To: design office
Subject: kick-off, six-axis motion platform

Technical colleges and small test laboratories ask us for a machine that moves ship and vehicle equipment as it moves in service. We will offer a Stewart platform: six legs of changing length between a fixed base and a moving plate. We plan 40 a year. Works cost should stay near €15,000. These customers do their own repairs with hand tools, a lathe and a mill.

**Payload and motion**
- 200 kg payload, held by M10 screws into its underside. Each customer gives the pattern, within a 450 mm circle.
- From mid height, each motion alone: heave ±180 mm, shift ±120 mm in any direction, tilt 12° in any direction, yaw ±15°. The centre of tilt is open.
- Heave at 150 mm/s or more, and accelerations of 0.25 g.
- Six hours a day, 200 days a year, for five years, at a mean leg speed of about 80 mm/s.

**Place**
- The machine with its controls stands within a 1.3 m circle. Only the host computer and the operator's station stand outside it.
- Parked, the plate's upper face is at most 1.1 m above the floor, for loading.
- At most 300 kg without payload.
- Indoors, 10 to 30 °C. The concrete floor may be 8 mm out of level under the machine and takes M16 anchors.

**Supply and control**
- One single-phase 230 V, 16 A socket; 2,400 W.
- The host sends poses over Ethernet.

**Safety**
- People stay behind a guard. The operator's stop, reset and guard switch must connect to the machine.
- Emergency stop to ISO 13850. A stop or a mains failure must remove drive torque and hold the payload where it is, without relying on software.

Processes and suppliers are open. Please come back with a layout, the loads in a leg, and a frank list of what remains to be tested.

The designer's answer:

**What a leg has to do**

The payload and a light top plate come to about 230 kg. With legs leaning 16° at mid height, each carries 230 × 9.81 / (6 × cos 16°) = 390 N. Tilt, shift and an uneven share raise that. I estimate 1,000 N in the worst leg at rest and 2,000 N at 0.3 g sideways, both still to be tested. I set the drives' limit at 4.5 kN and size the load path for it.

**Wide below, narrow above**

The lower pins lie on a 1,040 mm circle in three close pairs, and the upper pins on 570 mm. The 72 mm seats under the top then leave 498 mm clear inside them, enough for the 450 mm screw pattern. Equal circles would need a top plate as large as the base, with 2.8 times the area, and the legs would carry all of it.

The base is 1,140 mm across. Heave of ±180 mm takes the legs from 914 to 1,259 mm between pins. I give them 865 to 1,315 mm, a 450 mm stroke, which leaves room for combined motions.

**Folding the leg to keep the plate low**

A motor in line with the screw is simpler. It would add 206 mm of motor and gearbox and save the 61 mm belt case, so the shortest leg becomes 1,010 mm and the parked plate stands at 1,152 mm. That is too high. With the motor beside the cylinder and a belt between them, the plate parks at 999 mm. Each motor hangs under its leaning leg, inside the footprint.

**Force and speed from a 400 W motor**

The motor gives 1.27 N m at 3,000 rpm. Driving a 10 mm lead directly, it would push only 700 N. A 3:1 planetary gearbox gives 1.27 × 3 × 0.847 × 2π / 0.01 = 2.0 kN and 166 mm/s. The brake's 1.3 N m holds 1.3 × 3 × 2π / 0.01 = 2,450 N before friction; without the gearbox it would hold 817 N, less than the worst leg needs.

The 20 mm wide belt pulls 385 N at peak force. Set to 195 N a span, it loads the gearbox shaft with 390 N, against 430 N allowed. The margin is small, so tension is set by the span's note: 310 Hz, and never above 325 Hz, where the load reaches 430 N.

At 1,000 N, the 10.8 kN ball screw lasts 10.8³ = 1,260 million turns, or 12,600 km. The brief asks for 1,730 km, which the screw reaches up to a cubic mean load of 10.8 / 173^(1/3) = 1.94 kN. The screw's bearings also carry the pull of the overhung belt, so their life is to be tested.

**A cylinder that can't turn**

The screw turns and the nut travels, so the rod must be kept from turning. At peak force the screw twists it with 4,500 × 0.01 / (2π × 0.9) = 8 N m. A steel key along the barrel takes this as about 350 N on the piston's groove.

The barrel is a 64 mm square aluminium extrusion with bore, key seat and switch slots in its section. At 240 barrels a year we use 150 m of profile, which spreads the cost of one die and saves milling a long key seat in each. The rod is a 30 × 4 mm steel tube, hard chromed. Taken as a pinned strut over the whole 1,315 mm, it buckles at π²EI/L² = 34 kN. The ball screw inside is weaker: with a core of about 13 mm, pinned over the 500 mm up to its nut, it buckles at about 12 kN.

**Joints that ordinary machines can make**

At 12° of tilt a leg stands up to 26° from the plate's normal. A ball joint set flat on the plate would have to swing that far, and ordinary rod ends give about 15°. Inclined seats would cure that at the price of angled machining. I use a vertical swivel and a level pin at each end instead. All twelve seats, posts and pins are alike, turned and milled from steel around bought bearings, which suits both cost and repair. Of these, only the pins are also ground.

Each pin is 18 mm, stepped to 14 mm. At its 13 mm neck the peak force gives 2,250 / 133 = 17 MPa in shear and, acting at the ear's middle, 2,250 × 4.2 / 216 = 44 MPa in bending.

A further pair of bearings lets the upper fork spin on the rod. Without it, each leg would have only five freedoms and would resist a twist of the plate.

This joint binds when a leg lines up with its swivel, so the controller refuses poses within 3.5° of that. Tilting 12° about the plate's own middle leaves only 3.2°. Tilting about a point 300 mm below the plate leans the legs away and leaves over 6°, at the price of some sideways travel.

**Plates and floor**

The base is 15 mm mild steel, plasma cut and milled. Its 120 kg is nearly half of the mass, but it is cheaper than a machined welded frame. The top is 20 mm aluminium at 20 kg; in steel it would be 57 kg, all of it carried by the legs.

Three feet set the level. Six jacks, adjustable from 24 to 35 mm, are then run down to the floor: one under each pair of legs and one under each M16 anchor hole.

**The controls in the middle**

A separate cabinet would leave the footprint, so three two-axis drives and most of the switchgear stand on a folded chassis between the legs. A welded sheet hood covers them. The parts are laser cut or punched and folded, which needs no special dies at 40 a year. A fan blows about 70 m³/h up past the braking resistor and out through louvres: 385 W / (0.0194 m³/s × 1,200 J/m³K) is about 17 K of rise.

**Stopping without software**

A safety relay cuts the drives' torque channels, the brakes' 24 V and the mains contactor. Spring-applied brakes then hold the legs. The operator's stop, reset and guard switch join this loop through a panel socket.

Legs that run against each other can reach a pose that no brake holds, well before a limit switch. A second controller on the control card compares the strokes and opens the loop first.

**Cables, assembly and service**

Each leg's power, encoder and switch cables hang from the leg, lie in a loose coil on the base and enter the box low down. The entry is a notch open below, so the hood lifts off plugged cables.

Feet, jacks and seats go on the base first, then the chassis and its wiring. The legs are pinned and propped, and their cables laid. Hood, panel and lid follow, and the top is lowered and pinned last. The belt goes on in the open, before its cover. The control card is reached through the lid's hatch. So is the fan's filter, though the braking resistor covers two of its guard's screws and must come off first. Changing a drive means lifting the hood.

**Check against the brief**

- Payload 200 kg: legs and brakes suffice on the estimated loads; to be tested.
- Heave ±180 mm: met, with 49 mm of leg stroke left at the bottom and 56 mm at the top.
- Shift ±120 mm and yaw ±15°: met; the legs stay between 1,057 and 1,125 mm.
- Tilt 12°: met in every direction at mid height, about the low centre only; the legs then run from 1,016 to 1,148 mm.
- Heave speed: met, 171 mm/s at the slowest point, the top.
- 0.25 g: to be tested.
- Five years' duty: met by calculation for the ball screw, up to that mean load of 1.94 kN; its bearings, the belt, bushes and wipers to be tested.
- Footprint: met, 1,140 mm. Parked height: met, 999 mm.
- Mass: about 250 kg by estimate; to be weighed.
- M10 pattern: met, 498 mm clear.
- Supply: 230 V, 16 A met, with 3 × 4.5 = 13.5 A for the drives. Lifting 230 kg at 0.17 m/s takes about 380 W before losses; the draw in fast combined motion is to be measured against 2,400 W. Six motors at 400 W would pass that with their losses, so the controller must cap their sum.
- Temperature: to be tested at 30 °C.
- Floor: met, 11 mm of jack travel and M16 anchor holes.
- Ethernet host: the panel socket and its lead to the control card are in the model; taking poses from a host is to be tested.
- Operator's connections: met. Stop and mains failure: cutting torque and dropping the brakes are met in the circuit; holding is to be tested, and is missed once a belt has broken. Holding without software is missed where legs run against each other, since the stroke monitor that keeps the machine out of those poses is a program. Before release, comparators without a program, fed by a position sensor on each leg, must open the stop loop in its place; the sensors add cost and cables. ISO 13850: to be assessed; the black panel must also get a yellow field behind its stop button.
- Repair: partly met. Turned and milled pieces and standard bearings suit the customers' machines; barrels, chromed rods, ground pins and electronics must come as spares.
- Cost: not costed; a priced parts list must be set against the €15,000 before release. Like joints, bought drive parts, shared drives and folded sheet serve it.

Weak spots: the stroke monitor isn't a certified safety controller. The brakes hold through the belts, so a broken belt frees its leg and can drop the load. Before release, each ball screw must therefore get a spring-applied brake of its own that falls in when the belt breaks. It lengthens the leg, so the motions and the parked height, which has 101 mm to spare, must be checked again. What trips it has to be worked out too, as the motor's encoder goes on counting when the belt breaks, and so has its current: the 24 V supply has only 0.65 A left for all six. The model still lacks both these brakes and the comparators with their position sensors. Unanchored and at full shift, I estimate that the machine tips at 0.5 g, which a hard stop can reach, so it must be anchored for use.

design.py (build123d, millimetres) builds the pieces and their assembly, and ends with product, the parts list, where each made piece names the folder of its shop programs. Its other words: bodies: what moves as one, the first standing still; joins: how the copies of a body hold; joints: a tree, each at 0 in the pose drawn; loops: pins that close a linkage; couples: gears, screws, belts and cables; cables: drawn only; order: each copy with the way it comes from, and how far; show: about six seconds of the product at work; yearly: how many are made in a year; spec: the ratings, loads, sizes and flows of such a product; drives: what moves each axis; tools: tool points with their payload; tolerances: datums, sizes and fits that matter, by piece. Part 1 of 4:

FILE: design.py
"""Six-axis Stewart motion platform: six folded servo cylinders on swivel-and-pin joints, with the drives in a box on the base."""

import math

from build123d import *


# ---- Shop standards
PITCH = {3: 0.5, 4: 0.7, 5: 0.8, 6: 1, 8: 1.25, 10: 1.5, 16: 2}  # ISO metric coarse
CORE = {3: 2.5, 4: 3.3, 5: 4.2, 6: 5, 8: 6.8, 10: 8.5}  # tap drills
CLEAR = {3: 3.4, 4: 4.5, 5: 5.5, 6: 6.6, 8: 9, 10: 11}
HEAD = {3: 5.5, 4: 7, 5: 8.5, 6: 10, 8: 13, 10: 16}  # ISO 4762
BUTTON_HEAD = {3: (5.7, 2), 4: (7.6, 2.5), 5: (9.5, 3), 6: (10.5, 4), 8: (14, 5)}  # ISO 7380: head and socket
COUNTERBORE = {3: 6, 5: 9.5, 6: 11, 8: 14, 10: 18}
SOCKET = {3: 2.5, 4: 3, 5: 4, 6: 5, 8: 6, 10: 8}
COUNTERSINK = 13.5  # for ISO 10642 M6
LEAD_IN, BREAK = 0.5, 0.3  # chamfers
PILOT_PLAY, BEARING_GRIP, BUSH_GRIP = 0.04, 0.01, 0.04
SHIM = 0.5  # DIN 988 rings, stacked at assembly so that they nip the outer rings of a bearing pair by up to 0.05
CLINCH = {3: 4.2, 4: 5.4}  # holes for self-clinching parts, which carry every thread in the sheet
FINE, RELIEF = 1, 2  # pitch of the large fine threads, and the width of their relief
SHEET, BEND_R = 2, 2

# ---- Layout: three pairs of feet, and three pairs of heads turned 60 degrees from them
PAIRS = (-30, 90, 210)
FOOT_CIRCLE, FOOT_SPREAD = 1040, 22
HEAD_CIRCLE, HEAD_SPREAD = 570, 40
PIN_HEIGHT = 62  # from either plate to the pins of its joints
SHORTEST, STROKE, OVERRUN = 865, 450, 5  # pin to pin
OUT = 220  # how far the rods stand out
LENGTH = SHORTEST + OUT
TILT_POINT = 300  # the controller tilts the top about a point this far below it

# ---- Plates
BASE_D, BASE_T, BASE_Z = 1140, 15, 30
ANCHOR_CIRCLE, ANCHOR_SPREAD, ANCHOR_D, ANCHOR_BORE, ANCHOR_DEPTH = 1000, 30, 18, 36, 6  # three feet; the three free holes take M16 floor anchors
# The feet set the level. Then hollow jacks are run down to the floor: one under each anchor hole, for the anchor to clamp, and one under each pair of legs
SUPPORT_D, SUPPORT_FLANGE, SUPPORT_FLANGE_T, SUPPORT_NUT_H, SUPPORT_PAD_H = 58, 80, 4, 16, 8
SUPPORT_THREAD, SUPPORT_PITCH, SUPPORT_CIRCLE, SUPPORT_TAP, SUPPORT_LOCK_Z = 42, 1.5, 68, 10, -12
TOP_D, TOP_T, TOP_THREAD = 680, 20, 12
MOUNT_SIZE, MOUNT_SINK, MOUNT_THREAD = 10, 10.6, 20  # the load is screwed on from below, by holes that follow its drawing
DECK = BASE_Z + BASE_T

# ---- Swivel seat, the same at all twelve leg ends
SEAT_D, SEAT_H, LID_T, LID_SPIGOT, LID_BORE = 72, 28, 8, 1.5, 36
SEAT_PILOT, SEAT_PILOT_H, SEAT_RECESS, SEAT_SHOULDER = 46, 4, 4.5, 37
SEAT_CIRCLE, SEAT_SCREWS, LID_SINK = 58, 8, 5.4
SWIVEL, SWIVEL_SHIM = (20, 42, 12), (30, 42)  # two angular contact bearings 7004, back to back
SWIVEL_TOP = SEAT_H - LID_SPIGOT - SHIM
SWIVEL_Z = SWIVEL_TOP - 2 * SWIVEL[2]
POST_NECK, POST_D, POST_FLANGE = 26, 40, (36.6, 39)
POST_END = SWIVEL_Z + 0.3
EYE_R, EYE_W, EYE_BORE = 16, 23, 20
EYE_LEAD = 1  # the chamfer that clears the bend under a bush's flange, ISO 3547
COLLAR_T, COLLAR_THREAD = 5, 13
PIN_D, PIN_PLAY, PIN_HEAD, PIN_HEAD_T = 18, 0.02, 24, 3
PIN_FLATS = 21  # a spanner holds the pin by its head while the nut is turned
PIN_THREAD, PIN_PITCH, PIN_NUT, PIN_NUT_T, PIN_END = 14, 1.5, 30, 8, 9
BUSH_L, BUSH_FLANGE, BUSH_FLANGE_T = 12, 26, 1
PIN_FLOAT = 0.3  # the nut clamps one ear against the pin's shoulder and the head stands this far off the other, so the fork is never pinched
UNDERCUT_R, UNDERCUT_DEPTH = 1, 0.25  # for the grinding wheel, under the pin's head

# ---- Forks; z runs along the leg, from the pin
FORK_W, FORK_SLOT, FORK_THROAT = 42, 25.2, 22
FORK_LEAD = 1.5  # leads the eye in between the ears
LOWER_FORK_L, LOWER_FORK_H, LOWER_EAR_R = 50, 47, 18
FORK_PILOT, FORK_PILOT_H, FORK_SCREWS, FORK_THREAD = 20, 3, (30, 26), 14
UPPER_FORK_D, UPPER_FORK_H, EAR_TIP, EAR_CORNER = 50, 33, 16, 12
SPIN_H = 32
SPIN, SPIN_SHIM = (15, 32, 9), (25, 35)  # two angular contact bearings 7002, back to back
SPIN_HOLES, SPIN_HOLE_D, SPIN_HOLE_DEPTH = 41, 4, 5  # for a pin spanner
SPIN_LIP, SPIN_SHOULDER, SPIN_THREAD, SPIN_NECK = 3, 27, 36, 20
SPIN_BOTTOM = -UPPER_FORK_H - SPIN_H
SPIN_Z = SPIN_BOTTOM + SPIN_LIP
SPIN_TOP = SPIN_Z + 2 * SPIN[2]

# ---- Belt drive; +x of a leg points to its motor. The housing is a plate that carries cylinder and gearbox, and the cover is a deep cup, so the belt goes on in the open
CENTRES, CASE_W, CASE_R, CASE_T, COVER_H = 80, 68, 2, 10, 51
POCKET_W, COVER_FLOOR = 52, 14
COVER_SCREWS = [(CENTRES / 2 + x, y) for x in (-52, 52) for y in (-28, 28)]
COVER_SINK, FORK_SINK = 9, 6.4
HEAD_SINK, TIE_SINK_D, GEARBOX_SINK_W = 4.6, 15, 11  # the screw heads are sunk into the housing's underside, so that the belt runs close under it
DOWELS, DOWEL_D, DOWEL_L, DOWEL_DEPTH = [(CENTRES / 2 + x, 11) for x in (-69, 69)], 4, 10, 5.5
DOWEL_GRIP = 0.02  # the cover's holes are reamed this much under size
DOWEL_SLOT = 1  # the second dowel stands in a slot this much longer than wide
FRAME, FRAME_PILOT, FRAME_CIRCLE, SHAFT_D = 60, 50, 70, 14  # the usual flange of 60 mm servo motors
TENSION, TENSION_AT = 4, CENTRES - 1  # length and middle of the slots that tighten the belt
GEARBOX_RECESS, PULLEY_WAY = 3.5, 42  # the slot for the gearbox's pilot is this deep, and the one that its pulley passes this wide
GEARBOX_L, GEARBOX_FLANGE, GEARBOX_NECK, GEARBOX_D, GEARBOX_SHAFT, GEAR_RATIO = 75, 10, 48, 58, 40, 3
OUTPUT_D, OUTPUT_COLLAR = 16, 20  # the gearbox's output shaft
MOTOR_L, MOTOR_FLANGE, MOTOR_STACK, MOTOR_BODY, MOTOR_SHAFT = 131, 8, 62, 91, 30
MOTOR_TORQUE, MOTOR_RPM = 1.27, 3000
RATING_PLATE, CAP_SCREW_CIRCLE, CAP_RIM = (18, 36), 54, 10  # the recess in the motor's side; the four screws of its end cap, and the rim that they bear on
POWER_PLUG, ENCODER_PLUG, PLUG_X = (-9, 68), (10, 98), 36  # y and z where the cables leave the motor
# The belt pulls 171 N at a leg's rated force and 385 N at its peak. Set to 195 N a span, it draws the shafts together with 390 N.
# That acts on the middle of the gearbox's shaft, which bears 430 N, and 26 from the screw's first bearing, which is 60 MPa in the plain 12 mm journal.
BELT_PITCH, BELT_W, PULLEY_TEETH = 5, 20, 26  # 5M GT3
PULLEY_FACE, PULLEY_FLANGE, PULLEY_FLANGE_D, PULLEY_HUB, PULLEY_HUB_D, PULLEY_GAP = BELT_W + 2, 1.5, 44, 7, 30, 1
COVER_Z = LOWER_FORK_H
CASE_Z = COVER_Z + COVER_H
BLOCK_Z = CASE_Z + CASE_T
MOTOR_Z = BLOCK_Z + GEARBOX_L

# ---- Cylinder: bore 50 profile, with four M8 on a 46.5 square as ISO 15552
BARREL_W, BARREL_L, BARREL_R, BORE, TIE_SQUARE, TIE_THREAD = 64, 624, 4, 50, 46.5, 20
SLOT_AT, SLOT_D, SLOT_MOUTH, SLOT_DEPTH = 10, 4.3, 3, 2.8  # C slots for 4 mm switches
FLUTE_AT, FLUTE_R = 22, 0.8
VENTS, GREASE_PORT = (12, 604), 302  # the ball nut's nipple stands behind the grease port when the rod is 276 out
BORE_LEAD, KEY_TAPER = 1, (1.5, 6)  # lead-ins for the guide bands, and for the piston's groove: each side, and long
KEY_W, KEY_T, KEY_L, KEY_PLAY, KEY_FACE, KEY_START = 8, 6, 610, 0.2, 20.5, 7
KEY_FIRST, KEY_PITCH, KEY_SCREWS, KEY_SINK = 27, 25, 24, 3.1
BLOCK_H, BLOCK_PILOT, BLOCK_PILOT_H, BARREL_PILOT_H, BARREL_PLAY = 30, 46, 4, 3, 0.1
THRUST = (12, 32, 10)  # angular contact bearing 7201
THRUST_Z, SEAL_D, SEAL_W, SLEEVE_D, RING_THREAD, RING_T = 4, 26, 6, 18, 36, 9
RING_HOLES, RING_HOLE_D, RING_HOLE_DEPTH, BUFFER_SEAT = 31, 3, 4, 2
LOCK_NUT, LOCK_NUT_T, LOCK_THREAD = 22, 8, 12
CAP_H, CAP_BOSS, CAP_BOSS_H, CAP_BORE, CAP_LIP, CAP_SINK, WIPER_W = 22, 42, 3, 38, 2, 8.6, 6
GUIDE_D, GUIDE_OUT, GUIDE_IN, GUIDE_GRIP = 40, 20, 16.8, 0.08  # rod bush
ROD_D, ROD_WALL, ROD_L, ROD_PLAY = 30, 4, 568, 0.06
ROD_THREAD, ROD_THREAD_L, PLUG_THREAD, PLUG_PITCH, PLUG_L, PLUG_COLLAR, PLUG_FLATS = 28, 22, 24, 1.5, 18, 6, 27
SCREW_D, LEAD, SCREW_L, TIP_JOURNAL_D, TIP_JOURNAL = 16, 10, 553, 10, 10
NUT_D, NUT_L, NUT_FLANGE, NUT_FLANGE_T, NUT_FLATS, NUT_CIRCLE = 28, 57, 48, 10, 40, 38  # DIN 69051
NUT_ANGLES = (45, 90, 135, 225, 270, 315)
NIPPLE_THREAD, NIPPLE_FLATS, NIPPLE_H, OIL_HOLE = 6, 7, 3, 3  # M6 in the flat of the nut's flange
PISTON_D, PISTON_L, PISTON_WEB, PISTON_HOLE, PISTON_THREAD, ROD_SHOULDER = 49.6, 106, (48, 54), 18, 12, 78
BANDS, BAND_W, BAND_ROOT, MAGNET_Z, MAGNET_W, MAGNET_ROOT = (8, 86), 12, 46.8, 62, 6, 42
BREATHER_D = 3  # lets the air in the hollow rod pass the ball nut
TIP_D, TIP_L = 21.6, 16
LOWER_BUFFER, UPPER_BUFFER = (18, 25.8, 15), (31, 40, 8)  # bore, outside, height; the lower can give 8 and the upper 7 before metal meets metal
BARREL_Z = BLOCK_Z + BLOCK_H
CAP_Z = BARREL_Z + BARREL_L
SHOULDER_Z = BLOCK_Z + THRUST_Z + 2 * THRUST[2]
# The lock nut clamps pulley, sleeve and inner rings against the screw's shoulder, so its thread lies beyond the belt, where nothing bends the shaft
BELT_Z = CASE_Z - PULLEY_GAP - PULLEY_FACE / 2
SLEEVE_Z = BELT_Z + PULLEY_FACE / 2 + PULLEY_FLANGE
SLEEVE_L = BLOCK_Z + THRUST_Z - SLEEVE_Z
LOCK_NUT_Z = BELT_Z - PULLEY_FACE / 2 - PULLEY_FLANGE
SCREW_END = LOCK_NUT_Z - LOCK_NUT_T - 1 - SHOULDER_Z  # from the screw's shoulder
OUTPUT_SHOULDER = BELT_Z + PULLEY_FACE / 2 + PULLEY_HUB - BLOCK_Z  # from the gearbox's flange; the drive pulley's hub lies within the housing
BUFFER_Z = SHOULDER_Z + RING_T - BUFFER_SEAT
PISTON_HOME = BUFFER_Z + LOWER_BUFFER[2] + OVERRUN + NUT_FLANGE_T
PISTON_Z = PISTON_HOME + OUT
ROD_Z = PISTON_Z + ROD_SHOULDER - ROD_THREAD_L
ROD_TOP = ROD_Z + ROD_L - LENGTH  # from the upper pin

# ---- Control box; heights from the base plate
BOX_FLATS, WALL_H, BOX_H, SLOPE, SEAM = 438, 205, 263, 45, 0.1
BOX_INSIDE = BOX_FLATS / 2 - SHEET
WALL_W = 2 * BOX_INSIDE * math.tan(math.radians(30)) - 2 * SEAM
KNEE = WALL_H - SHEET * math.tan(math.radians(SLOPE / 2))  # where the inner faces of wall and facet meet
FACET = (BOX_H - SHEET - KNEE) / math.sin(math.radians(SLOPE))
ROOF_FLATS = 2 * (BOX_INSIDE - FACET * math.cos(math.radians(SLOPE)) - SEAM / 2)
FACET_W = ROOF_FLATS * math.tan(math.radians(30)) - SEAM
HATCH_D, WINDOW_D, WINDOW_T, WINDOW_CIRCLE, WINDOW_SCREWS, WINDOW_HOLE = 250, 290, 5, 270, 6, 5.5
HANDLE_Y, HANDLE_CENTRES, HANDLE_H, HANDLE_PAD = 150, 96, 30, (18, 12, 3)
LOUVRE, LOUVRE_PITCH, LOUVRE_ROW = (66, 12, 5), (80, 29), 91  # length, width, height; across and up; the middle row
GROMMET_D, GROMMET_Z, GROMMET_LEGS = 25, 35, 16  # the cables enter by notches that are open below, so the hood lifts off them and no plug passes a hole
HOOD_SCREWS, HOOD_SLOT = [(-90, 8), (90, 8)], (7, 5)  # in the two plain walls
HOOD_PLAY = 3  # the hood is pushed home against two skirts of the chassis, and stands this far off the other four
PANEL_SIZE, PANEL_Y, OPENING = (212, 140), 98, (194, 114)
PANEL_SCREWS = [(x, PANEL_Y + y) for x in (-98, 98) for y in (-63.5, 63.5)]
MODULES, MODULE_X, MODULE_Y, MODULE_FRONT = (36, 54, 36), 13, 112, 45  # service socket, breaker, surge protector; DIN 43880
RAIL_L, RAIL_POSTS, RAIL_Z = 156, 144, -50  # 35 mm top-hat rail
INLET_AT, INLET_D, PANEL_EARTH_AT = (-82, 108), 22, (-82, 144)
START_AT, STOP_AT, BUTTON_D, STOP_HEAD = (-14, 57), (40, 57), 19, 24
NETWORK_AT, NETWORK_D, NETWORK_EARS, NETWORK_FLANGE_T = (73, 57), 17, 24, 4
REMOTE_AT, REMOTE_D, REMOTE_PITCH = (-70, 57), 16, 1.5  # socket for the operator's stop and reset station
PANEL_PLAY = 0.3
CHASSIS_Z, SKIRT, SKIRT_W, SPACER_H = 17, 16, 232, 15
DRIVE_AT, DRIVE_SIZE, DRIVE_FEET = 143, (60, 150, 150), [(x, y) for x in (-18, 18) for y in (-81, 81)]
CARD_AT, CARD_SIZE, CARD_CORNER, CARD_T, CARD_POST = (0, 28), (130, 100), 3, 1.6, 10
CARD_HOLES = [(x, y) for y in (-45, 45) for x in (-60, 0, 60)]
JACK_PEGS, JACK_PEG_D = [(-5.71, -2.99), (5.71, -2.99)], 3.25  # the locating pegs of an RJ45 jack
CARD_SOCKETS = {"supply": (46, 41), "coil": (-46, 41), "fan": (-14, 41), "relay": (17, -41), "monitor": (-14, -42), "trip": (-29, 41), "host": (42, -33), "bus": (-42, -33)}
# The fan sits on a hole in the base plate and blows room air up past the braking resistor into the box, which it leaves by all the louvres: 70 m3/h, or 17 K at 385 W
FAN_BAY, FAN_R, FAN_W, FAN_T, FAN_HOLES, FAN_DUCT, FAN_HUB, FAN_PLAY, GUARD_T = 150, 156, 92, 38, 82.5, 88, 37, 2, 6
RESISTOR_POST_H, RESISTOR_POSTS_APART, RESISTOR_GROOVE, RESISTOR_GROOVES = 50, 16, (3, 4), 8  # the resistor stands on edge on four posts; its ribbed sides rise about 90 K at 185 W
STANDOFF_FLATS, STANDOFF_THREAD = 7, 8  # M4
EARTH_SCREWS = [(-85, -25), (-85, 5)]  # for the incoming earth core, and for the wire that goes on to the earth bar
EARTH_POST_AT, EARTH_POST_H, EARTH_POST_HOLE = (85, 12), 20, 12  # stands on the base plate and passes through the chassis
ROOF_STUD_AT, STUD_FLANGE_T, LUG_T, LOCK_WASHER_T = (150, 0), 1, 0.8, 0.5
BUNDLE_D, STRAP_AT, STRAP_POST_D, STRAP_POST_H = 20.4, (203, -19.2), 7.1, 4  # a screwed cable tie grips each bundle behind its grommet

# ---- The legs' cables on the base
COIL, COIL_GROWTH = (396, 84, 50), 1.9  # a coil's middle, outward and sideways from the middle of its pair, and its inner radius, which grows by so much each quarter turn
COIL_START, COIL_TIE, TIE_BAND_T = 225, (13.6, 18), 1.1  # the angle at which it begins; the room inside its two ties; the thickness of a tie
# The motor's two leads hang beside the gearbox. Power and brake have a square connector and the encoder a round one, so they can't be crossed
LEAD_X, LEAD_PLUG_Z, LEAD_PLUG, ROUND_PLUG = CENTRES + 47, BLOCK_Z + 66, (12, 12, 28), (15, 50)
POWER_LEAD, ENCODER_LEAD, LEAD_TIE, LEAD_TIE_Z = 6, 5, (6.6, 12), BLOCK_Z + 30  # the leads' diameters; the room inside the tie that gathers them
BUNDLE_TIE_AT = 244  # a tie gathers the cables of each pair of legs on their way to the box

# ---- The test load on the top plate
DRUM_D, DRUM_H, DRUM_BASE_H, DRUM_CIRCLE = 215, 95, 40, 492
DRUM_ANGLES = (-162, -96, 0, 90)
DRUM_NOTCH = (60, 6)  # across the rim: width, depth
DRUM_RECESS, DRUM_RECESS_H, DRUM_BOLTS = 180, 12, [(-50, -50), (-50, 50)]
BODY_D, BODY_WALL, BODY_H = 273, 20, 208
BODY_WINDOW, BODY_WINDOW_Z, BODY_WINDOW_R, BODY_TURN = (100, 100), 128, 4, -80
FLANGE_D, FLANGE_T, DISC_D, DISC_T, STUB_D, STUB_H = 280, 30, 228, 22, 66, 110
FLANGE_ARMS, FLANGE_ARM_W, FLANGE_ARM_ROOT, FLANGE_ARM_TURN = 345, 80, 240, 115

LOW, HIGH = (Align.CENTER, Align.CENTER, Align.MIN), (Align.CENTER, Align.CENTER, Align.MAX)


def polar(radius, angle):
    return radius * math.cos(math.radians(angle)), radius * math.sin(math.radians(angle))


def ring(diameter, count, start=0, centre=(0, 0)):
    """Points spaced evenly on a bolt circle."""
    return [(centre[0] + x, centre[1] + y) for x, y in (polar(diameter / 2, start + 360 * k / count) for k in range(count))]


def corners(width, height, centre=(0, 0)):
    return [(centre[0] + x * width / 2, centre[1] + y * height / 2) for x, y in ((1, 1), (-1, 1), (-1, -1), (1, -1))]


def turned_by(angle, point):
    x, y = polar(1, angle)
    return point[0] * x - point[1] * y, point[0] * y + point[1] * x


SIDES = [(pair, side) for pair in PAIRS for side in (-1, 1)]
FOOT_ANGLES = [pair + side * FOOT_SPREAD / 2 for pair, side in SIDES]
HEAD_ANGLES = [pair + side * (60 - HEAD_SPREAD / 2) for pair, side in SIDES]
FEET = [polar(FOOT_CIRCLE / 2, a) for a in FOOT_ANGLES]
HEADS = [polar(HEAD_CIRCLE / 2, a) for a in HEAD_ANGLES]
ANCHORS = [polar(ANCHOR_CIRCLE / 2, pair + 60 + side * ANCHOR_SPREAD / 2) for pair, side in SIDES]
SUPPORTS = [(polar(diameter / 2, pair + turn), pair + turn) for diameter, turn in ((ANCHOR_CIRCLE, 60 - ANCHOR_SPREAD / 2), (FOOT_CIRCLE, 0)) for pair in PAIRS]
SUPPORT_HOLES = ring(SUPPORT_CIRCLE, 2, 90)
SUPPORT_TAPS = [p for at, a in SUPPORTS for p in ring(SUPPORT_CIRCLE, 2, 90 + a, at)]
BASE_TAPS = [p for at, a in zip(FEET, FOOT_ANGLES) for p in ring(SEAT_CIRCLE, SEAT_SCREWS, a, at)]
TOP_TAPS = [p for at, a in zip(HEADS, HEAD_ANGLES) for p in ring(SEAT_CIRCLE, SEAT_SCREWS, a, at)]
RISE = math.sqrt(LENGTH**2 - math.dist(FEET[0], HEADS[0]) ** 2)
TOP_Z = DECK + 2 * PIN_HEIGHT + RISE
TIES = corners(TIE_SQUARE, TIE_SQUARE)
FRAME_HOLES = ring(FRAME_CIRCLE, 4, 45)
KEY_HOLES = [KEY_FIRST + k * KEY_PITCH for k in range(KEY_SCREWS)]
NUT_HOLES = [polar(NUT_CIRCLE / 2, a) for a in NUT_ANGLES]
DRUMS = [polar(DRUM_CIRCLE / 2, a) for a in DRUM_ANGLES]
BODY_BOLTS = ring(BODY_D - BODY_WALL, 4, 45)
MOUNTS = [turned_by(a, (DRUM_CIRCLE / 2 + x, y)) for a in DRUM_ANGLES for x, y in DRUM_BOLTS] + [turned_by(BODY_TURN, p) for p in BODY_BOLTS]
LID_HOLES = ring(WINDOW_CIRCLE, WINDOW_SCREWS, 30)
HANDLE_HOLES = corners(HANDLE_CENTRES, 2 * HANDLE_Y)
RAIL_HOLES = [(MODULE_X + side * RAIL_POSTS / 2, MODULE_Y) for side in (-1, 1)]
PLAIN_WALLS, FRONT = (30, 150), 270
CHASSIS_BOLTS = [turned_by(a, (200, y)) for a in (*PLAIN_WALLS, FRONT) for y in (-95, 95)]
SKIRTS = {a: BOX_INSIDE - (SEAM if a in PLAIN_WALLS else HOOD_PLAY) for a in range(30, 360, 60)}  # how far each skirt's outer face is from the middle
# Switchgear on the chassis: direction and distance from the middle, size, distance between the screws at its ends, and terminals
GEAR = {"supply": (30, 180, (30, 129, 97), 141, 6), "relay": (30, 146, (23, 100, 100), 112, 11), "terminals": (30, 112, (24, 70, 26), 82, 6), "earth": (-30, 97, (18, 80, 12), 92, 10),
        "resistor": (FAN_BAY, 178, (40, 200, 80), 212, 4), "contactor": (FRONT, 85, (45, 58, 75), 70, 6), "filter": (FRONT, 150, (40, 76, 35), 88, 6)}
GEAR_FEET = {name: corners(RESISTOR_POSTS_APART, span) if name == "resistor" else ring(span, 2, 90) for name, (*_, span, _) in GEAR.items()}
GEAR_TAPS = {name: [turned_by(a, (r + x, y)) for x, y in GEAR_FEET[name]] for name, (a, r, *_) in GEAR.items()}
DRIVE_TAPS = [turned_by(a, (DRIVE_AT + x, y)) for a in PAIRS for x, y in DRIVE_FEET]
UNIT_TAPS = [*DRIVE_TAPS, *[p for name, taps in GEAR_TAPS.items() if name != "resistor" for p in taps]]
CHASSIS_NUTS = [*UNIT_TAPS, *GEAR_TAPS["resistor"], *EARTH_SCREWS]
CARD_POSTS = [(CARD_AT[0] + x, CARD_AT[1] + y) for x, y in CARD_HOLES]
FAN_AT = polar(FAN_R, FAN_BAY)
FAN_TAPS = [turned_by(FAN_BAY, p) for p in corners(FAN_HOLES, FAN_HOLES, (FAN_R, 0))]
STRAP_POSTS = [turned_by(a, STRAP_AT) for a in PAIRS]
SKIRT_HOLES = [Rot(0, 0, a) * Location((SKIRTS[a], x, y - CHASSIS_Z), (0, 90, 0)) for a in PLAIN_WALLS for x, y in HOOD_SCREWS]
NETWORK_SCREWS = ring(NETWORK_EARS, 2, 90, NETWORK_AT)


def outline(section):
    """The points (radius, z) of a half section whose corners are (diameter, z) or (diameter, z, chamfer)."""
    points, plain = [], [(c[0] / 2, c[1]) for c in section]
    for k, corner in enumerate(section):
        here = plain[k]
        for other in (plain[k - 1], plain[(k + 1) % len(plain)]) if len(corner) > 2 else ():
            share = corner[2] / math.dist(here, other)
            points.append((here[0] + (other[0] - here[0]) * share, here[1] + (other[1] - here[1]) * share))
        if len(corner) == 2:
            points.append(here)
    return points


def half_section(section):
    """The sketch of a turned piece, to be revolved about z."""
    with BuildSketch(Plane.XZ) as sketch:
        Polygon(*outline(section), align=None)
    return sketch.sketch.faces()[0]


def tube_section(bore, outside, bottom, top, edge=0):
    return [(d, z, edge) if edge else (d, z) for d, z in ((bore, bottom), (outside, bottom), (outside, top), (bore, top))]


def at_height(z, points, up=True):
    """Places for holes that enter a face at height z, from above or from below."""
    return [Location((x, y, z), (0 if up else 180, 0, 0)) for x, y in points]


def drilled(diameter, depth):
    Cylinder(diameter / 2, depth, align=HIGH, mode=Mode.SUBTRACT)


def tapped(size, depth):
    """A blind thread, drilled three pitches deeper."""
    drilled(size, depth)
    drilled(CORE[size], depth + 3 * PITCH[size])


def counterbored(size, sink, depth):
    drilled(COUNTERBORE[size], sink)
    drilled(CLEAR[size], depth)


def led_in(diameter, depth, lead=LEAD_IN):
    """A fitted hole with a chamfer at its mouth."""
    drilled(diameter, depth)
    Cone(diameter / 2, diameter / 2 + lead, lead, align=HIGH, mode=Mode.SUBTRACT)


# ================================================================ Plates
def make_base_plate():
    with BuildPart() as plate:
        Cylinder(BASE_D / 2, BASE_T, align=LOW)
        with Locations(*at_height(BASE_T, ANCHORS)):
            drilled(ANCHOR_BORE, ANCHOR_DEPTH)
            drilled(ANCHOR_D, BASE_T)
        with Locations(*at_height(BASE_T, FEET)):  # pilots of the seats
            led_in(SEAT_PILOT, SEAT_RECESS)
        with Locations(*at_height(BASE_T, BASE_TAPS)):
            drilled(5, BASE_T)
        with Locations(*at_height(BASE_T, CHASSIS_BOLTS)):
            drilled(6, BASE_T)
        with Locations(*at_height(BASE_T, [EARTH_POST_AT, *FAN_TAPS])):
            drilled(4, BASE_T)
        with Locations(*at_height(BASE_T, [FAN_AT])):
            drilled(FAN_DUCT, BASE_T)
        with Locations(*at_height(0, SUPPORT_TAPS, up=False)):
            tapped(5, SUPPORT_TAP)
    return plate.part


def make_top_plate():
    with BuildPart() as plate:
        Cylinder(TOP_D / 2, TOP_T, align=LOW)
        chamfer(plate.edges(), LEAD_IN)
        with Locations(*at_height(0, HEADS, up=False)):  # pilots of the seats
            led_in(SEAT_PILOT, SEAT_RECESS)
        with Locations(*at_height(0, TOP_TAPS, up=False)):
            tapped(5, TOP_THREAD)
        with Locations(*at_height(0, MOUNTS, up=False)):
            counterbored(MOUNT_SIZE, MOUNT_SINK, TOP_T)
    return plate.part


# ================================================================ End joints
SEAT_SECTION = [(SEAT_SHOULDER, -SEAT_PILOT_H), (SEAT_PILOT - PILOT_PLAY, -SEAT_PILOT_H, LEAD_IN), (SEAT_PILOT - PILOT_PLAY, 0), (SEAT_D, 0, BREAK), (SEAT_D, SEAT_H, BREAK),
                (SWIVEL[1], SEAT_H, LEAD_IN), (SWIVEL[1], SWIVEL_Z), (SEAT_SHOULDER, SWIVEL_Z)]


def make_seat():
    with BuildPart() as seat:
        revolve(half_section(SEAT_SECTION), Axis.Z)
        with Locations(*at_height(SEAT_H, ring(SEAT_CIRCLE, SEAT_SCREWS))):
            drilled(CLEAR[5], SEAT_H)
    return seat.part


LID_SECTION = [(LID_BORE, -LID_SPIGOT), (SWIVEL[1] - PILOT_PLAY, -LID_SPIGOT, LEAD_IN), (SWIVEL[1] - PILOT_PLAY, 0), (SEAT_D, 0, BREAK), (SEAT_D, LID_T, 1), (LID_BORE, LID_T, BREAK)]


def make_seat_lid():
    with BuildPart() as lid:
        revolve(half_section(LID_SECTION), Axis.Z)
        with Locations(*at_height(LID_T, ring(SEAT_CIRCLE, SEAT_SCREWS))):
            counterbored(5, LID_SINK, LID_T)
    return lid.part


def post_section(top):
    return [(0, POST_END), (SWIVEL[0] + BEARING_GRIP, POST_END, LEAD_IN), (SWIVEL[0] + BEARING_GRIP, SWIVEL_TOP), (POST_NECK, SWIVEL_TOP), (POST_NECK, POST_FLANGE[0]), (POST_D, POST_FLANGE[0], BREAK), (POST_D, top), (0, top)]


def make_post():
    with BuildPart() as post:
        revolve(half_section(post_section(POST_FLANGE[1])), Axis.Z)
        with BuildSketch(Plane.XZ):  # the eye
            with Locations((0, PIN_HEIGHT)):
                Circle(EYE_R)
                Rectangle(2 * EYE_R, PIN_HEIGHT - POST_FLANGE[1], align=(Align.CENTER, Align.MAX))
        extrude(amount=EYE_W / 2, both=True)
        with Locations(*[Location((0, side * EYE_W / 2, PIN_HEIGHT), (-90 * side, 0, 0)) for side in (-1, 1)]):
            led_in(EYE_BORE, EYE_W, EYE_LEAD)
        with Locations(*at_height(POST_END, [(0, 0)], up=False)):
            tapped(6, COLLAR_THREAD)
    return post.part


def collar_section(diameter):
    """A thick washer for a countersunk M6, which clamps the inner rings of a pair of bearings."""
    return [(CLEAR[6], 0), (diameter, 0, BREAK), (diameter, COLLAR_T, BREAK), (COUNTERSINK, COLLAR_T), (CLEAR[6], COLLAR_T - (COUNTERSINK - CLEAR[6]) / 2)]


def make_post_collar():
    with BuildPart() as collar:
        revolve(half_section(collar_section(POST_NECK)), Axis.Z)
    return collar.part


PIN_SHANK, PIN_GRIP = PIN_FLOAT + (FORK_W + FORK_SLOT) / 2, PIN_FLOAT + FORK_W
PIN_STEP, PIN_NECK, PIN_RELIEF, STEP_NECK = PIN_THREAD - PILOT_PLAY, 11.8, (PIN_GRIP - 1.3, PIN_GRIP + 1), 13
PIN_SECTION = [(0, -PIN_HEAD_T), (PIN_HEAD, -PIN_HEAD_T, LEAD_IN), (PIN_HEAD, 0), (PIN_D - PIN_PLAY, 0), (PIN_D - PIN_PLAY, PIN_SHANK, LEAD_IN), (PIN_STEP, PIN_SHANK),
               (PIN_STEP, PIN_RELIEF[0]), (PIN_NECK, PIN_RELIEF[0]), (PIN_NECK, PIN_RELIEF[1]), (PIN_STEP, PIN_RELIEF[1]), (PIN_STEP, FORK_W + PIN_END, 1), (0, FORK_W + PIN_END)]
UNDERCUTS = [(PIN_D - PIN_PLAY - 2 * UNDERCUT_DEPTH, 0), (STEP_NECK, PIN_SHANK)]  # root and shoulder


def make_joint_pin():
    with BuildPart() as pin:
        with BuildSketch(Plane.XZ):
            Polygon(*outline(PIN_SECTION), align=None)
            with Locations(*[(root / 2 + UNDERCUT_R, z + UNDERCUT_R) for root, z in UNDERCUTS]):
                Rectangle(UNDERCUT_R, UNDERCUT_R, align=Align.MAX)
                Circle(UNDERCUT_R, mode=Mode.SUBTRACT)
        revolve(axis=Axis.Z)
        with BuildSketch():  # spanner flats
            Rectangle(PIN_HEAD + 2, PIN_HEAD + 2)
            Rectangle(PIN_HEAD + 2, PIN_FLATS, mode=Mode.SUBTRACT)
        extrude(amount=-PIN_HEAD_T, mode=Mode.SUBTRACT)
    return pin.part


NUT_EAR, HEAD_EAR = [Location((0, side * FORK_W / 2, 0), (-90 * side, 0, 0)) for side in (-1, 1)]
EAR_TANGENT = polar(LOWER_EAR_R, math.degrees(math.atan2(FORK_THROAT, LOWER_FORK_L / 2) - math.acos(LOWER_EAR_R / math.hypot(LOWER_FORK_L / 2, FORK_THROAT))))


def lower_fork_side(top):
    half, (x, z) = LOWER_FORK_L / 2, EAR_TANGENT
    with BuildSketch(Plane.XZ) as side:
        with BuildLine():
            Polyline((x, z), (half, FORK_THROAT), (half, top), (-half, top), (-half, FORK_THROAT), (-x, z))
            ThreePointArc((-x, z), (0, -LOWER_EAR_R), (x, z))
        make_face()
    return side.sketch


def slot_mouth(tip):
    """The lead-in between a fork's ears, whose tips are at this height."""
    with BuildSketch(Plane.YZ) as mouth:
        with Locations(Location((0, tip), 180 if tip > 0 else 0)):
            Trapezoid(FORK_SLOT + 2 * FORK_LEAD, FORK_LEAD, 45, align=(Align.CENTER, Align.MIN))
    return mouth.sketch


def make_lower_fork():
    with BuildPart() as fork:
        extrude(lower_fork_side(LOWER_FORK_H), FORK_W / 2, both=True)
        with Locations((0, 0, FORK_THROAT)):
            Box(LOWER_FORK_L, FORK_SLOT, FORK_THROAT + LOWER_EAR_R, align=HIGH, mode=Mode.SUBTRACT)
        extrude(slot_mouth(-LOWER_EAR_R), LOWER_FORK_L, both=True, mode=Mode.SUBTRACT)
        with Locations((0, 0, LOWER_FORK_H)):
            Cylinder((FORK_PILOT - PILOT_PLAY) / 2, FORK_PILOT_H, align=LOW)
        chamfer(fork.faces().sort_by(Axis.Z)[-1].edges(), LEAD_IN)
        with Locations(HEAD_EAR):
            led_in(PIN_D, FORK_W / 2)
        with Locations(NUT_EAR):
            led_in(PIN_THREAD, FORK_W / 2)
        with Locations(*at_height(LOWER_FORK_H, corners(*FORK_SCREWS))):
            tapped(6, FORK_THREAD)
    return fork.part


SPIGOT_END = SPIN_TOP + SHIM
SPIGOT_NECK, SPIGOT_ROOM = SPIN_THREAD - 1.5 * FINE, 7
EAR_W = math.sqrt(UPPER_FORK_D**2 - FORK_SLOT**2)
UPPER_FORK_SECTION = [(0, SPIGOT_END + SPIGOT_ROOM), (SPIN_SHOULDER, SPIGOT_END + SPIGOT_ROOM), (SPIN_SHOULDER, SPIGOT_END), (SPIN_THREAD, SPIGOT_END, 0.7), (SPIN_THREAD, -UPPER_FORK_H - RELIEF),
                      (SPIGOT_NECK, -UPPER_FORK_H - RELIEF), (SPIGOT_NECK, -UPPER_FORK_H), (UPPER_FORK_D, -UPPER_FORK_H, LEAD_IN), (UPPER_FORK_D, EAR_TIP), (0, EAR_TIP)]


def make_upper_fork():
    with BuildPart() as fork:
        revolve(half_section(UPPER_FORK_SECTION), Axis.Z)
        with BuildSketch(Plane.XY.offset(-FORK_THROAT)):  # the slot, and the flats for the pin's head and nut
            Rectangle(UPPER_FORK_D + 2, UPPER_FORK_D + 2)
            Rectangle(UPPER_FORK_D + 2, FORK_W, mode=Mode.SUBTRACT)
            Rectangle(UPPER_FORK_D + 2, FORK_SLOT)
        extrude(amount=FORK_THROAT + EAR_TIP, mode=Mode.SUBTRACT)
        with BuildSketch(Plane.XZ):  # the ears' corners
            with Locations((0, EAR_TIP)):
                Rectangle(UPPER_FORK_D, 2 * EAR_CORNER)
                RectangleRounded(EAR_W + 0.1, 3 * EAR_CORNER, EAR_CORNER, align=(Align.CENTER, Align.MAX), mode=Mode.SUBTRACT)
        extrude(amount=FORK_W, both=True, mode=Mode.SUBTRACT)
        extrude(slot_mouth(EAR_TIP), UPPER_FORK_D, both=True, mode=Mode.SUBTRACT)
        with Locations(HEAD_EAR):
            led_in(PIN_D, FORK_W / 2)
        with Locations(NUT_EAR):
            led_in(PIN_THREAD, FORK_W / 2)
    return fork.part


SPIN_SECTION = [(SPIN_SHOULDER, SPIN_BOTTOM), (UPPER_FORK_D, SPIN_BOTTOM, LEAD_IN), (UPPER_FORK_D, -UPPER_FORK_H, LEAD_IN), (SPIN_THREAD, -UPPER_FORK_H, BREAK), (SPIN_THREAD, SPIN_TOP + RELIEF - 0.5),
                (SPIN_THREAD + 0.4, SPIN_TOP + RELIEF - 0.5), (SPIN_THREAD + 0.4, SPIN_TOP - 0.5), (SPIN[1], SPIN_TOP - 0.5, LEAD_IN), (SPIN[1], SPIN_Z), (SPIN_SHOULDER, SPIN_Z)]


def make_spin_housing():
    with BuildPart() as housing:
        revolve(half_section(SPIN_SECTION), Axis.Z)
        with Locations(*at_height(SPIN_BOTTOM, ring(SPIN_HOLES, 2), up=False)):
            drilled(SPIN_HOLE_D, SPIN_HOLE_DEPTH)
    return housing.part


def make_spin_collar():
    with BuildPart() as collar:
        revolve(half_section(collar_section(SPIN_NECK)), Axis.Z)
    return collar.part


PLUG_NECK, PLUG_RELIEF, STUB_END = PLUG_THREAD - 1.5 * PLUG_PITCH, 3, SPIN_TOP - 0.3
ROD_END_SECTION = [(0, ROD_TOP - PLUG_L), (PLUG_THREAD, ROD_TOP - PLUG_L, 1), (PLUG_THREAD, ROD_TOP - PLUG_RELIEF), (PLUG_NECK, ROD_TOP - PLUG_RELIEF), (PLUG_NECK, ROD_TOP), (ROD_D - ROD_PLAY, ROD_TOP, BREAK),
                   (ROD_D - ROD_PLAY, ROD_TOP + PLUG_COLLAR, 1), (SPIN_NECK, ROD_TOP + PLUG_COLLAR), (SPIN_NECK, SPIN_Z), (SPIN[0] + BEARING_GRIP, SPIN_Z), (SPIN[0] + BEARING_GRIP, STUB_END, LEAD_IN), (0, STUB_END)]


def make_rod_end():
    with BuildPart() as end:
        revolve(half_section(ROD_END_SECTION), Axis.Z)
        with BuildSketch(Plane.XY.offset(ROD_TOP)):  # spanner flats
            Rectangle(ROD_D + 2, ROD_D + 2)
            Rectangle(ROD_D + 2, PLUG_FLATS, mode=Mode.SUBTRACT)
        extrude(amount=PLUG_COLLAR, mode=Mode.SUBTRACT)
        with Locations((0, 0, STUB_END)):
            tapped(6, COLLAR_THREAD)
    return end.part


# ================================================================ Belt drive
def case_outline():
    with BuildSketch() as case:
        with Locations((CENTRES / 2, 0)):
            RectangleRounded(CENTRES + CASE_W, CASE_W, CASE_R)
    return case.sketch


def belt_pocket():
    with BuildSketch() as pocket:
        with Locations((CENTRES / 2, 0)):
            SlotCenterToCenter(CENTRES, POCKET_W)
    return pocket.sketch


GEARBOX_SLOT = FRAME_PILOT + 0.2


def make_belt_housing():
    with BuildPart() as housing:
        extrude(case_outline(), CASE_T, dir=(0, 0, 1))
        chamfer(housing.faces().filter_by(Axis.Z).edges(), LEAD_IN)
        with Locations((0, 0, CASE_T)):
            led_in(BLOCK_PILOT, CASE_T)
        with Locations(*at_height(0, TIES, up=False)):
            drilled(TIE_SINK_D, HEAD_SINK)
            drilled(CLEAR[8], CASE_T)
        with BuildSketch(Plane.XY.offset(CASE_T)):  # the gearbox slides in these to tighten the belt
            with Locations((TENSION_AT, 0)):
                SlotCenterToCenter(TENSION, GEARBOX_SLOT)
        extrude(amount=-GEARBOX_RECESS, mode=Mode.SUBTRACT)
        with BuildSketch():
            with Locations((TENSION_AT, 0)):
                SlotCenterToCenter(TENSION, PULLEY_WAY)
                with Locations(*FRAME_HOLES):
                    SlotCenterToCenter(TENSION, CLEAR[5])
        extrude(amount=CASE_T, mode=Mode.SUBTRACT)
        with BuildSketch():
            with Locations((TENSION_AT, 0)), Locations(*FRAME_HOLES):
                SlotCenterToCenter(TENSION, GEARBOX_SINK_W)
        extrude(amount=HEAD_SINK, mode=Mode.SUBTRACT)
        with Locations(*at_height(CASE_T, COVER_SCREWS)):
            drilled(5, CASE_T)
        with Locations(*at_height(0, DOWELS[:1], up=False)):
            led_in(DOWEL_D, DOWEL_DEPTH)
        with BuildSketch():
            with Locations(DOWELS[1]):
                SlotCenterToCenter(DOWEL_SLOT, DOWEL_D)
        extrude(amount=DOWEL_DEPTH, mode=Mode.SUBTRACT)
    return housing.part


def make_belt_cover():
    with BuildPart() as cover:
        extrude(case_outline(), COVER_H, dir=(0, 0, 1))
        chamfer(cover.faces().filter_by(Axis.Z).edges(), LEAD_IN)
        extrude(belt_pocket().moved(Pos(0, 0, COVER_FLOOR)), COVER_H, dir=(0, 0, 1), mode=Mode.SUBTRACT)
        with Locations(*at_height(0, [(0, 0)], up=False)):
            led_in(FORK_PILOT, FORK_PILOT_H + 1)
        with Locations(*at_height(0, COVER_SCREWS, up=False)):
            counterbored(5, COVER_SINK, COVER_H)
        with Locations(*at_height(COVER_FLOOR, corners(*FORK_SCREWS))):
            counterbored(6, FORK_SINK, COVER_FLOOR)
        with Locations(*at_height(COVER_H, DOWELS)):
            led_in(DOWEL_D - DOWEL_GRIP, DOWEL_DEPTH)
    return cover.part


# ================================================================ Cylinder
def block_section(outside):
    top, ring_seat = BLOCK_H + BARREL_PILOT_H, THRUST_Z + 2 * THRUST[2] - 0.5
    return [(SEAL_D, -BLOCK_PILOT_H, LEAD_IN), (BLOCK_PILOT - PILOT_PLAY, -BLOCK_PILOT_H, LEAD_IN), (BLOCK_PILOT - PILOT_PLAY, 0), (outside, 0), (outside, BLOCK_H), (BORE - BARREL_PLAY, BLOCK_H), (BORE - BARREL_PLAY, top, LEAD_IN),
            (RING_THREAD, top, BREAK), (RING_THREAD, ring_seat + RELIEF), (RING_THREAD + 0.4, ring_seat + RELIEF), (RING_THREAD + 0.4, ring_seat), (THRUST[1], ring_seat, LEAD_IN), (THRUST[1], THRUST_Z), (SEAL_D, THRUST_Z)]


def make_bearing_block():
    with BuildPart() as block:
        revolve(half_section(block_section(1.5 * BARREL_W)), Axis.Z)
        with BuildSketch():
            RectangleRounded(BARREL_W, BARREL_W, BARREL_R)
        extrude(amount=2 * BLOCK_H, both=True, mode=Mode.INTERSECT)
        with Locations(*at_height(BLOCK_H, TIES)):
            drilled(CLEAR[8], BLOCK_H)
    return block.part


RING_SECTION = [(SEAL_D, 0), (RING_THREAD, 0, 0.7), (RING_THREAD, RING_T, 0.7), (SEAL_D, RING_T), (SEAL_D, RING_T - BUFFER_SEAT), (SLEEVE_D, RING_T - BUFFER_SEAT), (SLEEVE_D, 1), (SEAL_D, 1)]


def make_ring_nut():
    with BuildPart() as nut:
        revolve(half_section(RING_SECTION), Axis.Z)
        with Locations(*at_height(RING_T, ring(RING_HOLES, 2))):  # for a pin spanner
            drilled(RING_HOLE_D, RING_HOLE_DEPTH)
    return nut.part


SLEEVE_SECTION = tube_section(THRUST[0] + PILOT_PLAY, SLEEVE_D, 0, SLEEVE_L, LEAD_IN)


def make_seal_sleeve():
    with BuildPart() as sleeve:
        revolve(half_section(SLEEVE_SECTION), Axis.Z)
    return sleeve.part


def barrel_profile():
    """The extrusion's section: bore, key seat, four screw ports, switch slots on three sides and flutes on all four."""
    face = BARREL_W / 2
    with BuildSketch() as profile:
        RectangleRounded(BARREL_W, BARREL_W, BARREL_R)
        Circle(BORE / 2, mode=Mode.SUBTRACT)
        Rectangle(KEY_FACE + KEY_T, KEY_W + KEY_PLAY, align=(Align.MIN, Align.CENTER), mode=Mode.SUBTRACT)
        with Locations(*TIES):
            Circle(CORE[8] / 2, mode=Mode.SUBTRACT)
        with PolarLocations(face, 4), Locations((0, -FLUTE_AT), (0, FLUTE_AT)):
            Circle(FLUTE_R, mode=Mode.SUBTRACT)
        with PolarLocations(face - SLOT_DEPTH, 3, 90, 270), Locations((0, -SLOT_AT), (0, SLOT_AT)):
            Circle(SLOT_D / 2, mode=Mode.SUBTRACT)
            Rectangle(SLOT_DEPTH, SLOT_MOUTH, align=(Align.MIN, Align.CENTER), mode=Mode.SUBTRACT)
    return profile.sketch


def make_barrel():
    with BuildPart() as barrel:
        extrude(barrel_profile(), BARREL_L, dir=(0, 0, 1))
        with Locations(*at_height(0, TIES, up=False), *at_height(BARREL_L, TIES)):
            drilled(8, TIE_THREAD)
        with Locations(*[Location((BARREL_W / 2, 0, z), (0, 90, 0)) for z in KEY_HOLES]):
            counterbored(3, KEY_SINK, BARREL_W / 4)
        with Locations(*[Location((-BARREL_W / 2, 0, z), (0, -90, 0)) for z in VENTS]):
            drilled(5, BARREL_W / 4)
        with Locations(Location((-BARREL_W / 2, 0, GREASE_PORT), (0, -90, 0))):
            drilled(6, BARREL_W / 4)
        with Locations(*at_height(0, [(0, 0)], up=False), *at_height(BARREL_L, [(0, 0)])):
            Cone(BORE / 2 - BORE_LEAD, BORE / 2 + BORE_LEAD, 2 * BORE_LEAD, align=HIGH, mode=Mode.SUBTRACT)
    return barrel.part


def make_guide_key():
    with BuildPart() as key:
        with BuildSketch(Plane.YZ):
            side = [(KEY_W / 2 - KEY_TAPER[0], 0), (KEY_W / 2, KEY_TAPER[1]), (KEY_W / 2, KEY_L)]
            Polygon(*side, *[(-y, z) for y, z in side[::-1]], align=None)
        extrude(amount=KEY_T)
        with Locations(*[Location((KEY_T, 0, z - KEY_START), (0, 90, 0)) for z in KEY_HOLES]):
            drilled(3, KEY_T)
    return key.part


def cap_section(outside):
    top = CAP_H + CAP_BOSS_H
    return [(CAP_BORE, -BARREL_PILOT_H, LEAD_IN), (BORE - BARREL_PLAY, -BARREL_PILOT_H, LEAD_IN), (BORE - BARREL_PLAY, 0), (outside, 0), (outside, CAP_H), (CAP_BOSS, CAP_H), (CAP_BOSS, top, 1),
            (ROD_D + 2, top, BREAK), (ROD_D + 2, CAP_H - CAP_LIP), (CAP_BORE, CAP_H - CAP_LIP)]

def make_front_cap():
    with BuildPart() as cap:
        revolve(half_section(cap_section(1.5 * BARREL_W)), Axis.Z)
        with BuildSketch():
            RectangleRounded(BARREL_W, BARREL_W, BARREL_R)
        extrude(amount=2 * CAP_H, both=True, mode=Mode.INTERSECT)
        with Locations(*at_height(CAP_H, TIES)):
            counterbored(8, CAP_SINK, CAP_H)
    return cap.part


GUIDE_BORE = ROD_D + 0.08  # it closes by 0.04 as the bush is pressed in
GUIDE_SECTION = [(GUIDE_BORE, -GUIDE_OUT - 1, LEAD_IN), (GUIDE_D, -GUIDE_OUT - 1, BREAK), (GUIDE_D, 0), (CAP_BORE + GUIDE_GRIP, 0), (CAP_BORE + GUIDE_GRIP, GUIDE_IN, LEAD_IN), (GUIDE_BORE, GUIDE_IN, LEAD_IN)]


def make_rod_bush():
    with BuildPart() as bush:
        revolve(half_section(GUIDE_SECTION), Axis.Z)
    return bush.part


PISTON_GROOVES = [(BANDS[0], BAND_W, BAND_ROOT), (MAGNET_Z, MAGNET_W, MAGNET_ROOT), (BANDS[1], BAND_W, BAND_ROOT)]
PISTON_SECTION = [(NUT_D, 0, LEAD_IN), (PISTON_D, 0, LEAD_IN), *[c for z, width, root in PISTON_GROOVES for c in ((PISTON_D, z), (root, z), (root, z + width), (PISTON_D, z + width))], (PISTON_D, PISTON_L, LEAD_IN),
                  (ROD_D, PISTON_L, LEAD_IN), (ROD_D, ROD_SHOULDER), (ROD_THREAD, ROD_SHOULDER), (ROD_THREAD, PISTON_WEB[1] + RELIEF), (ROD_THREAD + 0.4, PISTON_WEB[1] + RELIEF), (ROD_THREAD + 0.4, PISTON_WEB[1]),
                  (PISTON_HOLE, PISTON_WEB[1]), (PISTON_HOLE, PISTON_WEB[0]), (NUT_D, PISTON_WEB[0])]
KEYWAY_W, KEYWAY_FLOOR, BREATHER_Z = KEY_W + 0.1, KEY_FACE - 0.5, sum(PISTON_WEB) / 2


def make_piston():
    with BuildPart() as piston:
        revolve(half_section(PISTON_SECTION), Axis.Z)
        with Locations((KEYWAY_FLOOR, 0, 0)):  # the groove that runs on the guide key
            Box(KEY_T, KEYWAY_W, PISTON_L, align=(Align.MIN, Align.CENTER, Align.MIN), mode=Mode.SUBTRACT)
        with Locations(Location((KEYWAY_FLOOR, 0, BREATHER_Z), (0, 90, 0))):
            drilled(BREATHER_D, KEYWAY_FLOOR)
        with Locations(*at_height(0, NUT_HOLES, up=False)):
            tapped(5, PISTON_THREAD)
    return piston.part


ROD_BORE, ROD_NECK = ROD_D - 2 * ROD_WALL, ROD_THREAD - 1.5 * FINE
ROD_SECTION = [(ROD_BORE, 0, LEAD_IN), (ROD_THREAD, 0, 0.7), (ROD_THREAD, ROD_THREAD_L - RELIEF), (ROD_NECK, ROD_THREAD_L - RELIEF), (ROD_NECK, ROD_THREAD_L), (ROD_D - ROD_PLAY, ROD_THREAD_L), (ROD_D - ROD_PLAY, ROD_L, LEAD_IN),
               (PLUG_THREAD, ROD_L, BREAK), (PLUG_THREAD, ROD_L - PLUG_L), (PLUG_THREAD + 0.4, ROD_L - PLUG_L), (PLUG_THREAD + 0.4, ROD_L - PLUG_L - PLUG_RELIEF), (ROD_BORE, ROD_L - PLUG_L - PLUG_RELIEF)]


def make_rod():
    with BuildPart() as rod:
        revolve(half_section(ROD_SECTION), Axis.Z)
    return rod.part


TIP_SECTION = [(TIP_JOURNAL_D, 0, LEAD_IN), (TIP_D, 0, LEAD_IN), (TIP_D, TIP_L, 1), (CLEAR[5], TIP_L), (CLEAR[5], TIP_JOURNAL + 1), (TIP_JOURNAL_D, TIP_JOURNAL + 1)]


def make_tip_stop():
    with BuildPart() as stop:
        revolve(half_section(TIP_SECTION), Axis.Z)
    return stop.part


def make_washer(bore, outside, height):
    with BuildPart() as washer:
        Cylinder(outside / 2, height, align=LOW)
        Hole(bore / 2)
    return washer.part


BUFFER_SECTION = tube_section(*LOWER_BUFFER[:2], 0, LOWER_BUFFER[2])


def make_lower_buffer():
    with BuildPart() as buffer:
        revolve(half_section(BUFFER_SECTION), Axis.Z)
    return buffer.part


def make_upper_buffer():
    return make_washer(*UPPER_BUFFER)


# ================================================================ Control box
def box_wall():
    """A wall with its sloping facet: x across, y up, the inner face on z = 0."""
    run, rise = polar(1, SLOPE)
    reach = BEND_R * math.tan(math.radians(SLOPE / 2))
    facet = Plane((0, KNEE, 0), x_dir=(1, 0, 0), z_dir=(0, run, rise))
    with BuildPart() as wall:
        Box(WALL_W, KNEE - reach, SHEET, align=(Align.CENTER, Align.MIN, Align.MIN))
        revolve(wall.faces().sort_by(Axis.Y)[-1], Axis((0, KNEE - reach, -BEND_R), (-1, 0, 0)), SLOPE)
        with BuildSketch(facet):
            Polygon((-WALL_W / 2, reach), (WALL_W / 2, reach), (FACET_W / 2, FACET), (-FACET_W / 2, FACET), align=None)
        extrude(amount=SHEET)
    return wall.part


def make_plain_wall():
    with BuildPart() as wall:
        add(box_wall())
        with BuildSketch():
            with Locations(*HOOD_SCREWS):
                SlotOverall(*HOOD_SLOT)
        extrude(amount=SHEET, mode=Mode.SUBTRACT)
    return wall.part


def make_front_wall():
    with BuildPart() as wall:
        add(box_wall())
        with BuildSketch():
            with Locations((0, PANEL_Y)):
                RectangleRounded(*OPENING, 3)
        extrude(amount=SHEET, mode=Mode.SUBTRACT)
        with Locations(*at_height(SHEET, PANEL_SCREWS)):
            drilled(CLINCH[4], SHEET)
    return wall.part


LOUVRES = [(i * LOUVRE_PITCH[0], LOUVRE_ROW + j * LOUVRE_PITCH[1]) for j in (1, 0, -1) for i in (-1, 0, 1)]


def louvre():
    """The hood of a louvre, open at its lower edge."""
    length, width, height = LOUVRE
    with BuildPart() as hood:
        with BuildSketch(Plane.YZ):
            Polygon((-width / 2, 0), (width / 2, 0), (-width / 2, height), align=None)
        extrude(amount=length / 2, both=True)
        with BuildSketch(Plane.XZ):
            Trapezoid(length, height, 45, align=(Align.CENTER, Align.MIN))
        extrude(amount=width, both=True, mode=Mode.INTERSECT)
    return hood.part


def notch(width, depth):
    """Round at the top, about the origin, and running so far down."""
    with BuildSketch() as shape:
        Circle(width / 2)
        Rectangle(width, depth, align=(Align.CENTER, Align.MAX))
    return shape.sketch


def make_louvred_wall():
    hood = louvre()
    with BuildPart() as wall:
        add(box_wall())
        with Locations(*at_height(SHEET, LOUVRES)):
            add(hood)
        with Locations(*at_height(0, LOUVRES)):
            add(hood, mode=Mode.SUBTRACT)
        extrude(notch(GROMMET_D, GROMMET_Z).moved(Pos(0, GROMMET_Z)), SHEET, dir=(0, 0, 1), mode=Mode.SUBTRACT)
    return wall.part


def make_box_roof():
    with BuildPart() as roof:
        with BuildSketch():
            RegularPolygon(ROOF_FLATS / 2, 6, major_radius=False)
            Circle(HATCH_D / 2, mode=Mode.SUBTRACT)
        extrude(amount=SHEET)
        with Locations(*at_height(SHEET, LID_HOLES)):
            drilled(CLINCH[4], SHEET)
        with Locations(*at_height(SHEET, HANDLE_HOLES)):
            drilled(CLEAR[4], SHEET)
    return roof.part


def make_box_lid():
    with BuildPart() as lid:
        Cylinder(WINDOW_D / 2, WINDOW_T, align=LOW)
        with Locations(*at_height(WINDOW_T, LID_HOLES)):
            drilled(WINDOW_HOLE, WINDOW_T)
    return lid.part


MODULE_WINDOW = (sum(MODULES) + 1, MODULE_FRONT + 1)
PANEL_PORTS = [(INLET_AT, INLET_D), (START_AT, BUTTON_D), (STOP_AT, BUTTON_D), (NETWORK_AT, NETWORK_D), (REMOTE_AT, REMOTE_D)]


def make_front_panel():
    with BuildPart() as panel:
        with BuildSketch():
            with Locations((0, PANEL_Y)):
                RectangleRounded(*PANEL_SIZE, 3)
            with Locations((MODULE_X, MODULE_Y)):
                Rectangle(*MODULE_WINDOW, mode=Mode.SUBTRACT)
            for at, size in PANEL_PORTS:
                with Locations(at):
                    Circle((size + PANEL_PLAY) / 2, mode=Mode.SUBTRACT)
            with Locations(*PANEL_SCREWS, *RAIL_HOLES, PANEL_EARTH_AT):
                Circle(CLEAR[4] / 2, mode=Mode.SUBTRACT)
            with Locations(*NETWORK_SCREWS):
                Circle(CLEAR[3] / 2, mode=Mode.SUBTRACT)
        extrude(amount=SHEET)
    return panel.part


FOLD = BEND_R + SHEET  # from a skirt's outer face to where its bend begins


def chassis_deck():
    """The flat between the bends, with the opening that the fan stands in."""
    with BuildSketch() as deck:
        RegularPolygon(BOX_INSIDE, 6, major_radius=False)
        with Locations(*[Rot(0, 0, a) * Pos(reach - FOLD, 0) for a, reach in SKIRTS.items()]):
            Rectangle(BOX_INSIDE, 2 * BOX_INSIDE, align=(Align.MIN, Align.CENTER), mode=Mode.SUBTRACT)
        with Locations(FAN_AT):
            RectangleRounded(FAN_W + 2 * FAN_PLAY, FAN_W + 2 * FAN_PLAY, 4, rotation=FAN_BAY, mode=Mode.SUBTRACT)
    return deck.sketch
